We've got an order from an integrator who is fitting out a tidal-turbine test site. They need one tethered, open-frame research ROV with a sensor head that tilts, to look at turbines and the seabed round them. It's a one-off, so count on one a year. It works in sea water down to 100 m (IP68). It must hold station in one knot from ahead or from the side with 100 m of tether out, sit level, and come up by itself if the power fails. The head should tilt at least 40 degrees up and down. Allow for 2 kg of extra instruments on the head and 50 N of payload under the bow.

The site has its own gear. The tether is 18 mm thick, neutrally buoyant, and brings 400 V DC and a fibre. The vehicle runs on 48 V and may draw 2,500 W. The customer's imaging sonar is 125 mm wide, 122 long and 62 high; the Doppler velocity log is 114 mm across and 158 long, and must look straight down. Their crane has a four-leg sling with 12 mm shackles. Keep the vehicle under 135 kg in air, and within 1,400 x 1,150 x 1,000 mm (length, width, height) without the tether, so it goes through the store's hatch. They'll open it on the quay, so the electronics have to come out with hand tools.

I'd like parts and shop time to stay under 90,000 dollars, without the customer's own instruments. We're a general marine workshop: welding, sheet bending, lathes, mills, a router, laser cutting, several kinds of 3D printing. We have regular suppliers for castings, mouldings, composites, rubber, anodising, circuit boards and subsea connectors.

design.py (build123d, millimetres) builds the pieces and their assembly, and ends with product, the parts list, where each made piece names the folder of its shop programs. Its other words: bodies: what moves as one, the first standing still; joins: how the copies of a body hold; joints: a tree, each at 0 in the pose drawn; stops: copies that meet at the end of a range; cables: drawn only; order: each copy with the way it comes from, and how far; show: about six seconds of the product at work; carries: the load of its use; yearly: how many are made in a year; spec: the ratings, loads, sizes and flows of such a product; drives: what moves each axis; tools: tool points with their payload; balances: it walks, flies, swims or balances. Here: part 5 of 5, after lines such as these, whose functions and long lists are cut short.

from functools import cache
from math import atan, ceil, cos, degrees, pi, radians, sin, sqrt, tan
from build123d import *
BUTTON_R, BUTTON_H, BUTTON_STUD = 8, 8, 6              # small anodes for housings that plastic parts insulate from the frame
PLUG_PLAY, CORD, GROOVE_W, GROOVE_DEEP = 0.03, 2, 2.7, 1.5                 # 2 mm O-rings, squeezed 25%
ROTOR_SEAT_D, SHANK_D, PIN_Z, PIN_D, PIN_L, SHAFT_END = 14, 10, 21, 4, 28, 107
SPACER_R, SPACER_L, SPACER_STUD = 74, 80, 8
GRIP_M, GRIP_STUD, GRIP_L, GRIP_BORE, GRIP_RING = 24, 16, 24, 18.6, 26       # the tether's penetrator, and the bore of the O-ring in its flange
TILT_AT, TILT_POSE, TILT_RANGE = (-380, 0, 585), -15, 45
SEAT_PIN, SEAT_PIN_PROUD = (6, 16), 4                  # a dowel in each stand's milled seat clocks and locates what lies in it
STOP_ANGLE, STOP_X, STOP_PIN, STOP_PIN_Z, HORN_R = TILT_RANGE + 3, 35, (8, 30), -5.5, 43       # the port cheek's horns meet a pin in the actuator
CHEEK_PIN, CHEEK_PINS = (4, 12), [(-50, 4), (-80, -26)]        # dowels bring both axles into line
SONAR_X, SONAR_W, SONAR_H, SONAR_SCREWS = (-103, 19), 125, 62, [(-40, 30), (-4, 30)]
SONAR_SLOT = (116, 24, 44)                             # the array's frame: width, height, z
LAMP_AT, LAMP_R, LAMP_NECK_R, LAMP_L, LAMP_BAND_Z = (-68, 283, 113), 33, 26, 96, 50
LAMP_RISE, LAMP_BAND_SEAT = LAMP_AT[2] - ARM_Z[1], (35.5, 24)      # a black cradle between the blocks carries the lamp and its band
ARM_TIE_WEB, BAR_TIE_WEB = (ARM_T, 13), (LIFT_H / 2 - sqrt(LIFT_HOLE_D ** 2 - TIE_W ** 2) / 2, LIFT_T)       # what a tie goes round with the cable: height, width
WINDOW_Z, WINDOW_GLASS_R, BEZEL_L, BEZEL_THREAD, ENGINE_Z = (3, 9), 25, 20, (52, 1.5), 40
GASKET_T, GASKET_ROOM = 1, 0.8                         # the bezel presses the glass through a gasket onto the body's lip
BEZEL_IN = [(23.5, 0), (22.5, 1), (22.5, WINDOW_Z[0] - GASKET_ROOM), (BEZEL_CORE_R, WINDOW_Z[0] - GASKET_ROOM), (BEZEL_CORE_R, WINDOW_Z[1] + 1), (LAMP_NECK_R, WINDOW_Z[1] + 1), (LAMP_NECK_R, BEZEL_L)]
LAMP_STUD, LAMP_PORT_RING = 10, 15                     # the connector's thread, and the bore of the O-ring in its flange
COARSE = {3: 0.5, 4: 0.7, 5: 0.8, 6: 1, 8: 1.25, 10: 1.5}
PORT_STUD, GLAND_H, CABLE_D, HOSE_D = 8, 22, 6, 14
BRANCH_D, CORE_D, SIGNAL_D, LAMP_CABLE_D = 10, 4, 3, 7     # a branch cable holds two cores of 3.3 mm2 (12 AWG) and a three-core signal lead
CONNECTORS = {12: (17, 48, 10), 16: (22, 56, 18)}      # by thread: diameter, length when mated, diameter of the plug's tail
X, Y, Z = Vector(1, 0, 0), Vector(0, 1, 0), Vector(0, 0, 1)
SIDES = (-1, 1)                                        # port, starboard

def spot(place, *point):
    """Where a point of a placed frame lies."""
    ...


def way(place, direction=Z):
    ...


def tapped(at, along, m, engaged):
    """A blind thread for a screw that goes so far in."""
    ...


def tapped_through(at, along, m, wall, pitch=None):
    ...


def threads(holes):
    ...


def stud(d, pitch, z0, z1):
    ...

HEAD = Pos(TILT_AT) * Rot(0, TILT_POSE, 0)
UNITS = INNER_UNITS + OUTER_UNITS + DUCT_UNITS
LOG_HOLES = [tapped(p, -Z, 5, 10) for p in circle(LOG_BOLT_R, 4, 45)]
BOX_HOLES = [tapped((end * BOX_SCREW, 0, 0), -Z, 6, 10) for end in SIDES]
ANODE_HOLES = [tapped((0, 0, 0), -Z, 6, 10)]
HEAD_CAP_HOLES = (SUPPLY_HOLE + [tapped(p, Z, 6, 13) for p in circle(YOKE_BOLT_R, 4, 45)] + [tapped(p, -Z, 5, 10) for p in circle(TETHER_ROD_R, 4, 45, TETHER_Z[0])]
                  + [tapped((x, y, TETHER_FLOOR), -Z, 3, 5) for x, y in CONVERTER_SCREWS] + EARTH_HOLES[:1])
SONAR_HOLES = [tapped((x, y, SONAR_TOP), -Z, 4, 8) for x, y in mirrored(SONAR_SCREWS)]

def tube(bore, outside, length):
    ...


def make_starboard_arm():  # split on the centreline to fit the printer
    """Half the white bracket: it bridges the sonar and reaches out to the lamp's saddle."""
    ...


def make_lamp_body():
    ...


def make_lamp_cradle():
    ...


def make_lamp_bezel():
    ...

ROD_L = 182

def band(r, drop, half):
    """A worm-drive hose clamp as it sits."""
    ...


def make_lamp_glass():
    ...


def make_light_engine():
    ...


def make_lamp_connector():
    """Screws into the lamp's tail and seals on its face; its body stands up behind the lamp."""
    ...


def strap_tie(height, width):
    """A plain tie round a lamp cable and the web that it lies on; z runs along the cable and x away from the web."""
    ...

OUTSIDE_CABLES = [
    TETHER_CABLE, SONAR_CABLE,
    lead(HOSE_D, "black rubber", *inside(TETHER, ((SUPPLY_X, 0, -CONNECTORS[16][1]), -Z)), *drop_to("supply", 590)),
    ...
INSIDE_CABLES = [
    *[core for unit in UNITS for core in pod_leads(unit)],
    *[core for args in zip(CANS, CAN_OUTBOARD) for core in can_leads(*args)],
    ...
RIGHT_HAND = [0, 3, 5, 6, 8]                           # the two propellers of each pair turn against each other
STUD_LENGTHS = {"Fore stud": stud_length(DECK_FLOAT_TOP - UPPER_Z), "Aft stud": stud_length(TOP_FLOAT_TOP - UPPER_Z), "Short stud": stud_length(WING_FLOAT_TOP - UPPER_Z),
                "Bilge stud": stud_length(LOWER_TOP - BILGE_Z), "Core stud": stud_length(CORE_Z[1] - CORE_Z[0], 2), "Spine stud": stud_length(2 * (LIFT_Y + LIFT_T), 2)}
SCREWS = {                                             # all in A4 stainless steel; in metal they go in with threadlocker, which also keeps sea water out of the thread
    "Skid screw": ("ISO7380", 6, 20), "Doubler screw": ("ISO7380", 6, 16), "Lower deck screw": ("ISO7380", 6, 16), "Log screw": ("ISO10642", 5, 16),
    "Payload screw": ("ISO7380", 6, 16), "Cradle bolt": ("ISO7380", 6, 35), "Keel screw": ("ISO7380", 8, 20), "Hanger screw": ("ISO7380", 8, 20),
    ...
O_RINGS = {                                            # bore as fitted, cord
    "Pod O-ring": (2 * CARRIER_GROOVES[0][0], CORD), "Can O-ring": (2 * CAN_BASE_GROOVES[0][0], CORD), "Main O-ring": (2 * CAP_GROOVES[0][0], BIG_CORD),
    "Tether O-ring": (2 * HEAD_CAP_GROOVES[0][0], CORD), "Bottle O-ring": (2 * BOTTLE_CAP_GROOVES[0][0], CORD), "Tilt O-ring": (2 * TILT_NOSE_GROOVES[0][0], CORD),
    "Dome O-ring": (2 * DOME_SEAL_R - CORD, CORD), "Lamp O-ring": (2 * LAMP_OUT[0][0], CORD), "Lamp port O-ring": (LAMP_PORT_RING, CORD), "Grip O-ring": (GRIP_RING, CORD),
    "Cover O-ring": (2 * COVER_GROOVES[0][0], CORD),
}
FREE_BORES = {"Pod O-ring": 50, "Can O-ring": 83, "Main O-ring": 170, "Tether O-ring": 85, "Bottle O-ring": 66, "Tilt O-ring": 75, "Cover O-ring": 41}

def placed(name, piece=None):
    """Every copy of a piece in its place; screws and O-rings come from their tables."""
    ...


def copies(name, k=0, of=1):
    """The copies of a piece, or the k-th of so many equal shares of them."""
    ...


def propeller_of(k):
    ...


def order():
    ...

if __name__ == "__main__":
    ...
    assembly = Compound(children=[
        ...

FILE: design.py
        *placed("Starboard arm", make_starboard_arm()),  # Starboard arm
        *placed("Sonar screw"),  # Sonar screw
        *placed("Bridge screw"),  # Bridge screw
        *placed("Lamp body", make_lamp_body()),  # Lamp body
        *placed("Lamp bezel", make_lamp_bezel()),  # Lamp bezel

        *placed("Lamp glass", make_lamp_glass()),  # Lamp glass
        *placed("Lamp gasket", tube(2 * BEZEL_IN[1][0], 2 * WINDOW_GLASS_R, GASKET_T)),  # Lamp gasket
        *placed("Lamp O-ring"),  # Lamp O-ring
        *placed("LED light engine", make_light_engine()),  # LED light engine
        *placed("Lamp connector", make_lamp_connector()),  # Lamp connector
        *placed("Lamp port O-ring"),  # Lamp port O-ring
        *placed("Lamp band", band(LAMP_R, *LAMP_BAND_SEAT)),  # Lamp band
        *placed("Lamp cradle", make_lamp_cradle()),  # Lamp cradle
        *placed("Lamp cradle screw"),  # Lamp cradle screw
        *placed("Arm tie", strap_tie(*ARM_TIE_WEB)),  # Arm tie
        *placed("Bar tie", strap_tie(*BAR_TIE_WEB)),  # Bar tie
    ])


# ---------------------------------------------------------------- the product
ALUMINIUM, STAINLESS, ACETAL = "aluminium 6061-T6", "stainless steel 316", "acetal (POM)"
CLEAR, BLACK, GREY = "aluminium", "black anodised", "#8d9796 anodised"
MADE = {
    (ALUMINIUM, CLEAR): ["Skid", "Foot doubler", "Port rail", "Starboard rail", "End member", "Middle member", "Payload beam", "Payload plate", "Lower deck", "Upper deck", "Stern deck",
                         "Bow standoff", "Stern standoff", "Keel plate", "Hanger plate", "Cradle plate", "Lift post", "Lift bar", "Tether yoke", "Mount disc", "Rack plate",
                         "Log plate", "Tilt stand", "Stand cap", "Pivot shaft"],
    (ALUMINIUM, BLACK): ["Strut", "Duct strut", "Motor housing", "Bearing carrier", "Driver can", "Can base", "Tether head cap", "Tether tube", "Tether tail cap",
                         "Tilt nose", "Tilt can", "Tilt cover", "Cheek", "Stop cheek", "Camera housing", "Camera lid", "Dome ring", "Lamp body", "Lamp bezel", "Black bottle", "Black bottle cap",
                         "Black sensor cap"],
    (ALUMINIUM, GREY): ["Main tube", "Top cap", "Bottom cap", "Grey bottle", "Grey bottle cap", "Grey sensor cap"],
    (STAINLESS, "stainless steel"): ["Propeller shaft", "Thrust collar", "Tilt shaft"],
    ("stainless steel 304", "stainless steel"): ["Diaphragm spring"],
    (ACETAL, "black plastic"): ["Pod nose", "Pivot block"],
    (ACETAL, "white plastic"): ["Tail cone"],
    ("PVC", "#7f8a8a plastic"): ["Duct"], ("PVC", "black plastic"): ["Duct collar"],
    ("PA12", "#1b1e23 plastic"): ["Nozzle", "Bottle saddle", "Lamp cradle"],
    ("PA12", "#7c2a2c plastic"): ["Right propeller", "Left propeller"],
    ("PA12", "white plastic"): ["Port arm", "Starboard arm"],
    ("foam", "#8d9796 paint"): ["Fore float", "Aft float", "Top float", "Core float", "Spine float", "Bow float", "Waist float"], ("foam", "black paint"): ["Wing float", "Stern float"],
    ("zinc", "zinc"): ["Trim weight"],
    ("FR4", "green plastic"): ["Distribution board"],
}
FOLDERS = {f"{colour} {name}": folder for colour in ("Grey", "Black") for name, folder in (("bottle", "bottle_tube"), ("bottle cap", "bottle_cap"), ("sensor cap", "sensor_cap"))}


def bought(name, finish, material, grams, **more):
    return {"bought": name, "finish": finish, "material": material, "grams": grams, **more}


MOTOR = "frameless brushless motor 54 x 38, 48 V 190 W, 1.8 N m in oil, with Hall sensors"
GEARMOTOR = "servo motor 52 mm, 48 V 15 W, geared 100:1, 12 N m, with brake, absolute encoder and CAN drive"
PENETRATOR = "potted tether penetrator M24 x 1.5 with face O-ring, water-blocked, 3 MPa, 600 V, with strength-member grip and moulded sleeve"
WET_MATE = "wet-mate bulkhead connector M{} x 1.5 with face O-ring, water-blocked, 30 bar, {}, and its moulded plug"
POTTED = "potted subsea cable penetrator M{} x 1.5 with face O-ring, water-blocked, 30 bar, for {} mm cable"
PLUG_THREAD, BIG_THREAD = (stud(m, 1.5, 0, -PORT_STUD) for m in CONNECTORS)
PIECES = {name: {"folder": FOLDERS.get(name, name.lower().replace(" ", "_")), "material": material, "finish": finish}
          for (material, finish), names in MADE.items() for name in names}
PIECES["Tether head cap"]["threads"] = threads(HEAD_CAP_HOLES)
PIECES["Lamp body"]["threads"] = stud(*BEZEL_THREAD, WINDOW_Z[1] + GROOVE_DEEP, BEZEL_L + 1)
PIECES["Lamp bezel"]["threads"] = [{**stud(*BEZEL_THREAD, BEZEL_L, WINDOW_Z[1] + 1)[0], "male": False}]
PIECES |= {name: {"bought": f"{kind} {'' if kind == 'TAPPING' else 'M'}{m}x{length}", "finish": "stainless steel"} for name, (kind, m, length) in SCREWS.items()}
PIECES |= {name: {"bought": f"ORING {FREE_BORES.get(name, bore):g}x{cord:g}"} for name, (bore, cord) in O_RINGS.items()}
# What is screwed into an aluminium housing has an anodised aluminium shell
PIECES |= {name: bought(POTTED.format(12, CABLE_D), BLACK, "aluminium", 9, threads=PLUG_THREAD) for name in ("Can penetrator", "Data penetrator", "Lid penetrator")}
PIECES |= {name: bought(WET_MATE.format(12, "eight poles, 10 A"), "black rubber", "aluminium", 20, threads=PLUG_THREAD) for name in ("Pod connector", "Cap connector", "Bottle connector")}
PIECES |= {name: {"bought": f"ISO2338 {d}x{length}", "finish": "stainless steel"} for name, (d, length) in (("Seat pin", SEAT_PIN), ("Stop pin", STOP_PIN), ("Cheek dowel", CHEEK_PIN))}
PIECES |= {f"{name} bearing {ring}": {"bought": f"BEARING {number}"} for name, number in (("Main", 6001), ("Nose", 688), ("Tilt", 6004)) for ring in ("inner", "outer")}
PIECES |= {name: {"bought": f"ROD M6x{length}", "finish": "stainless steel"} for name, length in STUD_LENGTHS.items()}
PIECES |= {
    "Float nut": {"bought": "ISO7040 M6", "finish": "stainless steel"},
    "Float washer": bought("penny washer 6.4 x 30 x 1.5", "stainless steel", STAINLESS, 8),
    "Nozzle foam": bought("two-part rigid polyurethane buoyancy foam for pouring, 200 kg/m3, 20 bar", "cream plastic", "foam", 137),
    "Power connector": bought(WET_MATE.format(16, "two poles, 60 A"), "black rubber", "aluminium", 45, threads=BIG_THREAD),
    "Branch connector": bought(WET_MATE.format(16, "two poles of 30 A and three signal poles"), "black rubber", "aluminium", 45, threads=BIG_THREAD),
    "Branch penetrator": bought(POTTED.format(16, BRANCH_D), BLACK, "aluminium", 16, threads=BIG_THREAD),
    "Sonar connector": bought(WET_MATE.format(16, "eight poles for Ethernet and power"), "black rubber", "aluminium", 40, threads=BIG_THREAD),
    "Tilt connector": bought(WET_MATE.format(12, "eight poles, 5 A"), "black rubber", "aluminium", 45, threads=PLUG_THREAD),
    "Drive pin": {"bought": f"ISO2338 {PIN_D}x{PIN_L}", "finish": "stainless steel"},      # the slot in the propeller's hub shuts it in
    "Tie rod": {"bought": f"ROD M5x{ROD_L}", "finish": "stainless steel"},
    "Tie nut": {"bought": "DIN1587 M5", "finish": "stainless steel"},
    # 6 N m on the nut clamp the hub with 3 kN, which is 4 MPa on the thrust collar's face
    "Propeller nut": bought("self-locking cap nut DIN 986 M10 with nylon insert", "stainless steel", STAINLESS, 18, threads=threads([tapped_through((0, 0, 0), Z, 10, 12.5)])),
    "Cradle nut": {"bought": "ISO7040 M6", "finish": "stainless steel"},
    "Lift nut": {"bought": "ISO7040 M10", "finish": "stainless steel"},
    "Propeller washer": bought("large washer ISO 7093 10.5 x 30 x 2.5", "stainless steel", STAINLESS, 12),
    "Wave washer": bought("wave washer 8.2 x 10.6, three turns of 0.2, 4 high when free, 18 N at 1.8", "steel", "spring steel", 0.2),
    "Stator": bought(MOTOR, "copper", "electrical steel M270-35A", 380),
    "Rotor": bought(MOTOR, "stainless steel", "steel", 225),
    "Shaft seal": bought("spring-loaded rotary lip seal 12 x 22 x 7, FKM", "black rubber", "rubber FKM", 4),
    "Tilt seal": bought("rotary pressure lip seal 28 x 40 x 7, 15 bar at low speed, FKM", "black rubber", "rubber FKM", 9),
    "Diaphragm": bought("rolling diaphragm 50 mm with piston plate and stem, NBR", "black rubber", "rubber NBR", 7),
    "Pod oil": bought("insulating mineral oil ISO VG 10, 46 ml", "clear", "mineral oil", 40),
    "Fill valve": bought("oil fill nipple M6 with check valve, O-ring and cap", "stainless steel", STAINLESS, 7, threads=stud(6, COARSE[6], 0, -6)),
    "Bleed screw": bought("sealing screw M4 x 5, button head with O-ring", "stainless steel", STAINLESS, 1, threads=stud(4, COARSE[4], 0, -5)),
    "Grommet": bought("slit rubber grommet 9 x 20 for a 6 mm panel, EPDM", "black rubber", "rubber EPDM", 3),
    "Tilt vent plug": bought("sealing screw M5 x 8, button head with O-ring", "stainless steel", STAINLESS, 2, threads=stud(5, COARSE[5], 0, -8)),
    "Lid seal": bought("O-ring 142 x 2, NBR", "black rubber", "rubber NBR", 2),
    "Drive key": bought("parallel key DIN 6885 A 5 x 5 x 20", "steel", "steel C45", 4),
    "Circlip": bought("circlip DIN 471 20 x 1.2", "blackened steel", "spring steel", 2),
    "Housing circlip": bought("internal circlip DIN 472 28 x 1.2", "blackened steel", "spring steel", 2),
    "Shaft circlip": bought("circlip DIN 471 12 x 1", "blackened steel", "spring steel", 0.5),
    "Tilt gearmotor": bought(GEARMOTOR, "dark grey paint", "steel", 820),
    "Gearmotor output": bought(GEARMOTOR, "steel", "steel", 45),
    "Motor driver": bought("two-axis brushless motor driver 48 V, 2 x 10 A, with Hall and leak inputs, CAN", "blue plastic", "aluminium", 110),
    "Network switch": bought("eight-port Ethernet switch 48 V 4 W with PoE, on wire-to-board plugs", "dark grey plastic", "aluminium", 80),
    "Vehicle computer": bought("vehicle computer 48 V 6 W with two isolated CAN ports", "dark grey plastic", "aluminium", 90),
    "Vision computer": bought("vision computer 48 V 15 W", "black plastic", "aluminium", 130),
    "Converter": bought("isolated DC converter 400 V to 48 V 2500 W, 96%, cooled by its base, with input fuse, current limit set to 50 A, leak input and fibre media converter", "aluminium", "aluminium", 550),
    "Earth lug": bought("ring terminal M4 with serrated washer", "brass", "brass", 1),
    "Leak probe": bought("two-wire leak probe with sponge tip, self-adhesive", "white plastic", "ABS", 1),
    "Compass": bought("magnetic compass 48 V 0.5 W, CAN", "red plastic", "ABS", 50),
    "Inertial unit": bought("inertial measurement unit 48 V 1 W, CAN", "red plastic", "aluminium", 80),
    "Depth interface": bought("pressure sensor interface 48 V 0.5 W, CAN", "red plastic", "ABS", 40),
    "Depth sensor": bought("pressure sensor 30 bar, M12 x 1.5 with face O-ring", "brass", "brass", 18, threads=PLUG_THREAD),
    "Bottle plug": bought("sealing plug M12 x 1.5 with face O-ring", "black plastic", "acetal", 3, threads=PLUG_THREAD),
    "Vacuum port": bought("vacuum test port and relief valve M12 x 1.5 with face O-ring and cap, 20 bar", BLACK, "aluminium", 6, threads=PLUG_THREAD),
    "Spacer": bought("hexagon spacer M4 x 80, male and female", "aluminium", "aluminium", 9, threads=stud(4, COARSE[4], 0, SPACER_STUD) + threads([tapped((0, 0, -SPACER_L), Z, 4, SPACER_STUD)])),
    "Velocity log": bought("Doppler velocity log 1 MHz, 48 V 4 W, Ethernet, with M5 inserts", "black plastic", "acetal", 1300, threads=threads(LOG_HOLES)),
    "Junction box": bought("potted subsea junction box with M6 inserts", "black plastic", "acetal", 700, threads=threads(BOX_HOLES)),
    "Anode": bought("zinc anode block, M6", "zinc", "zinc", 640, threads=threads(ANODE_HOLES)),      # its seat under the lower deck is scraped bare of anodising at fitting
    "Button anode": bought("zinc button anode 16 mm with M5 stud", "zinc", "zinc", 12, threads=stud(5, COARSE[5], 0, -BUTTON_STUD)),      # bare threads and screw seats bond the housing to it
    "Tether grip": bought(PENETRATOR, "black plastic", STAINLESS, 110, threads=stud(GRIP_M, 1.5, 0, -GRIP_STUD)),
    "Tether sleeve": bought(PENETRATOR, "yellow plastic", "TPU", 16),
    "Spiral wrap": bought("spiral cable wrap 20 mm", "black plastic", "HDPE", 60) | {"flexible": True},
    **{name: bought("cable tie 4.8 mm on a base for bonding", "white plastic", "PA6", 1) for name in ("Cable tie", "Small tie")},
    **{name: bought("cable tie 4.8 x 120", "white plastic", "PA6", 1) | {"flexible": True} for name in ("Arm tie", "Bar tie")},
    "Bottle band": bought("worm-drive band clamp DIN 3017, 9 x 80-100, with insulating sleeve", "stainless steel", STAINLESS, 28) | {"flexible": True},
    "Lamp band": bought("worm-drive band clamp DIN 3017, 9 x 60-80, with insulating sleeve", "stainless steel", STAINLESS, 25) | {"flexible": True},
    "Camera": bought("machine-vision camera with lens and a digital input, PoE 3 W", "black plastic", "aluminium", 120),
    "Dome": bought("dome port 66 mm, flanged, 20 bar", "clear", "acrylic", 32),
    "Sonar": bought("multibeam imaging sonar, 48 V 25 W, Ethernet", "black paint", "aluminium", 950, threads=threads(SONAR_HOLES)),
    "Lamp gasket": bought("flat gasket 45 x 50 x 1, EPDM", "black rubber", "rubber EPDM", 1),
    "Lamp glass": bought("sapphire window 50 x 6, 20 bar", "clear", "glass", 45),
    "LED light engine": bought("LED light engine 48 V 30 W with reflector, dimmable driver and thermal cut-back", "white plastic", "aluminium", 55),
    "Lamp connector": bought("right-angle " + WET_MATE.format(12, "three poles, 5 A"), "black rubber", "aluminium", 110, threads=stud(12, 1.5, LAMP_L, LAMP_L - LAMP_STUD)),
}

HEAD_PIECES = ["Camera housing", "Camera lid", "Lid seal", "Lid screw", "Lid penetrator", "Camera", "Camera screw", "Dome", "Dome O-ring", "Dome ring", "Ring screw", "Cheek",
               "Stop cheek", "Cheek dowel", "Cheek screw", "Flange screw", "Tilt shaft", "Drive key", "Pivot shaft", "Tilt bearing inner", "Circlip", "Gearmotor output", "Sonar", "Port arm",
               "Starboard arm", "Sonar screw", "Bridge screw", "Lamp body", "Lamp bezel", "Lamp glass", "Lamp gasket", "Lamp O-ring", "LED light engine", "Lamp connector", "Lamp band",
               "Lamp port O-ring", "Lamp cradle", "Lamp cradle screw", "Arm tie"]
ROTOR_PIECES = ["Propeller shaft", "Rotor", "Main bearing inner", "Shaft circlip", "Nose bearing inner", "Wave washer", "Thrust collar", "Drive pin", "Tail cone", "Propeller washer", "Propeller nut"]
THRUSTERS = ([f"{end} {side} {place}" for place in ("inner", "outer") for end in ("bow", "stern") for side in ("port", "starboard")]
             + [f"{side} vertical" for side in ("port", "starboard")])
# At 1000 rpm a propeller takes 1.7 N m, seal and oil 0.08 more, and gives 92 N: 520 N of surge against the 350 N that frame and 100 m of tether drag in one knot
PROPELLER_SPEED, TILT_SPEED = 1000 * 6, 30             # degrees a second
TILT_STOPS = [side * STOP_ANGLE - TILT_POSE for side in SIDES]        # the controller keeps to TILT_RANGE, 3 degrees inside them


def joined(first, second, how):
    """Joins each copy of the first piece to the copy of the second that it belongs to."""
    many, few = copies(first), copies(second)
    return [[name, few[k * len(few) // len(many)], how] for k, name in enumerate(many)]


def thrust(surge=0, yaw=0, heave=0):
    """How far each propeller has turned after so many turns of surge, yaw and heave; the hinges' axes point down the jets."""
    turns = [heave if "vertical" in name else surge + (yaw if "port" in name else -yaw) for name in THRUSTERS]
    return {name: 360 * n * (-1 if k in RIGHT_HAND else 1) for k, (name, n) in enumerate(zip(THRUSTERS, turns))}


product = {
    "name": "Tethered open-frame research ROV",
    "yearly": 1,
    "balances": True,                                  # it swims, and is trimmed a little lighter than sea water, so that it comes up without power
    "pieces": PIECES,
    "bodies": {"frame": ["Lower deck-1"], "head": [name for piece in HEAD_PIECES for name in copies(piece)] + ["Leak probe-7", "Vacuum port-7"],
               **{f"{name} rotor": [propeller_of(k)] + [one for piece in ROTOR_PIECES for one in copies(piece, k, len(UNITS))] for k, name in enumerate(THRUSTERS)}},
    "joins": (joined("Stator", "Motor housing", "glue") + joined("Rotor", "Propeller shaft", "glue")
              + joined("Main bearing inner", "Propeller shaft", "press")
              + joined("Main bearing outer", "Motor housing", "press") + joined("Nose bearing outer", "Bearing carrier", "press")
              + joined("Shaft seal", "Motor housing", "press")
              + joined("Tilt bearing inner", "Tilt shaft", "press") + joined("Tilt bearing outer", "Tilt nose", "press") + joined("Tilt seal", "Tilt nose", "press")
              + joined("Stop pin", "Tilt nose", "press") + joined("Seat pin", "Tilt stand", "press") + joined("Cheek dowel", "Camera housing", "press")
              + [[probe, floor, "glue"] for probe, floor in zip(copies("Leak probe"), copies("Can base") + ["Bottom cap-1", "Tether head cap-1", "Camera lid-1", "Tilt can-1"])]
              + joined("Nozzle foam", "Nozzle", "glue")      # the polyurethane bonds to the skin as it cures
              + joined("Duct", "Duct collar", "glue") + joined("LED light engine", "Lamp body", "glue")
              + joined("Cable tie", "Upper deck", "glue") + [[tie, deck, "glue"] for tie, deck in zip(copies("Small tie"), ["Payload plate-1"] + 3 * ["Lower deck-1"] + ["Upper deck-1", "Lift post-2"])]
              + joined("Spiral wrap", "Tether sleeve", "clamp")      # no screw: the wrap grips by its own spring
              + joined("Circlip", "Tilt shaft", "snap") + joined("Housing circlip", "Motor housing", "snap") + joined("Shaft circlip", "Propeller shaft", "snap")
              + [["Stand cap-1", "Tilt can-1", "clamp"], ["Stand cap-2", "Pivot block-1", "clamp"]]
              + joined("Lamp band", "Lamp body", "clamp") + joined("Lamp band", "Lamp cradle", "clamp")
              + [["Arm tie-1", "Port arm-1", "tie"], ["Arm tie-2", "Starboard arm-1", "tie"]] + joined("Bar tie", "Lift bar", "tie")
              + joined("Bottle band", "Bottle saddle", "clamp")
              + [[band, bottle, "clamp"] for k, bottle in enumerate(("Grey bottle-1", "Black bottle-1", "Grey bottle-2")) for band in copies("Bottle band", k, 3)]),
    "joints": [{"name": "tilt", "type": "hinge", "on": "frame", "moves": "head", "at": TILT_AT, "axis": Y, "range": TILT_STOPS}]
    + [{"name": name, "type": "hinge", "on": "frame", "moves": f"{name} rotor", "at": unit.position, "axis": way(unit)} for name, unit in zip(THRUSTERS, UNITS)],
    "stops": [{"joint": "tilt", "at": angle, "between": ["Stop cheek-1", "Stop pin-1"]} for angle in TILT_STOPS],
    "drives": [{"joint": "tilt", "by": ["Tilt gearmotor-1", "Gearmotor output-1"], "rated": 12, "peak": 25, "speed": TILT_SPEED, "brake": True}]
    + [{"joint": name, "by": [f"Stator-{k + 1}", f"Rotor-{k + 1}"], "rated": 1.8, "peak": 3.6, "speed": PROPELLER_SPEED} for k, name in enumerate(THRUSTERS)],
    "tools": [{"on": "Sonar-1", "at": spot(HEAD, SONAR_X[0], 0, SONAR_SLOT[2]), "payload_kg": 2}],
    "carries": [{"on": ["Payload plate-1"], "newtons": 50}],
    # Rails
    #   400 V DC, 6.3 A: from the surface through the tether and its grip to the converter. The stop button on the surface opens this rail's contactor.
    #     An insulation monitor on the surface does so too; the tether's earth core ends on the converter, and a green strap goes on to each of the bottle's three parts.
    #   48 V, 50 A: from the converter through the 14 mm cable (2 x 10 mm2) and its 60 A connectors to ring lugs on the board's two 85 A studs, J1 and J16.
    #     The computer shares this current out, and the converter limits it.
    #   5 V: from the board's regulator, for its watchdog alone. Each driver makes the 5 V for its own Hall sensors.
    # Loads, each plug behind a fuse of its own
    #   Eight level motors, 4.8 A each, 9.6 A peak: a two-axis driver in each can, then one 6 mm cable to each pod's connector, with three phases and five Hall cores (5 V, ground, A, B, C).
    #     A can's branch carries 19.2 A at its peak: a 20 A fuse, then a plug (J2 to J5), cores of 3.3 mm2 and a bulkhead connector that each bear 30 A. CAN and enable come from J22 to J25.
    #   Two vertical motors: the fifth driver on the rack, fed alike (J6 and J26), then such a 6 mm cable through each duct's wall.
    #   Tilt gearmotor with its brake and encoder, 0.5 A: its own drive, through the connector of the tilt can. It shares no signal with the thrusters:
    #     J7 gives it 48 V and an enable line of its own, and its CAN pair goes to the vehicle computer's second isolated port.
    #   Two lamps, 0.7 A each: J8 and J9, dimmed by the board, through the loops to their connectors.
    #   Compass (by the two bow junction boxes, which also serve a payload), inertial unit and depth sensor: J10 to J12 (48 V, CAN).
    #   J13 has three leads: 48 V, CAN and the heartbeat to the vehicle computer, 48 V to the vision computer, and 48 V to the switch.
    #   Each computer has its Ethernet lead to the switch; cameras, sonar (blue) and velocity log (yellow, by the stern junction box) take Ethernet and power from it.
    #   Leak probes: the main housing's lies on J14 and the tilt can's on J7; driver, converter and port camera read those beside them, and report to the vehicle computer.
    #     A leak, or a second without the computer's heartbeat, drops the enable lines of all drivers. A leak in the tilt can raises the alarm and drops the tilt's alone, whose brake then holds.
    "cables": OUTSIDE_CABLES + INSIDE_CABLES,
    "order": order(),
    "show": [{"light": True, "seconds": 0.5},
             {"move": {**thrust(heave=3), "tilt": -28}, "seconds": 1.5},
             {"move": {**thrust(surge=4, heave=4), "tilt": 15}, "seconds": 2},
             {"move": {**thrust(surge=4, yaw=3, heave=5), "tilt": 55}, "seconds": 1.5},
             {"move": {**thrust(surge=6, yaw=3, heave=3), "tilt": 0}, "seconds": 2}],
    "spec": {"grams": 122000, "volts": 48, "watts": 2500, "ip": 68},
}
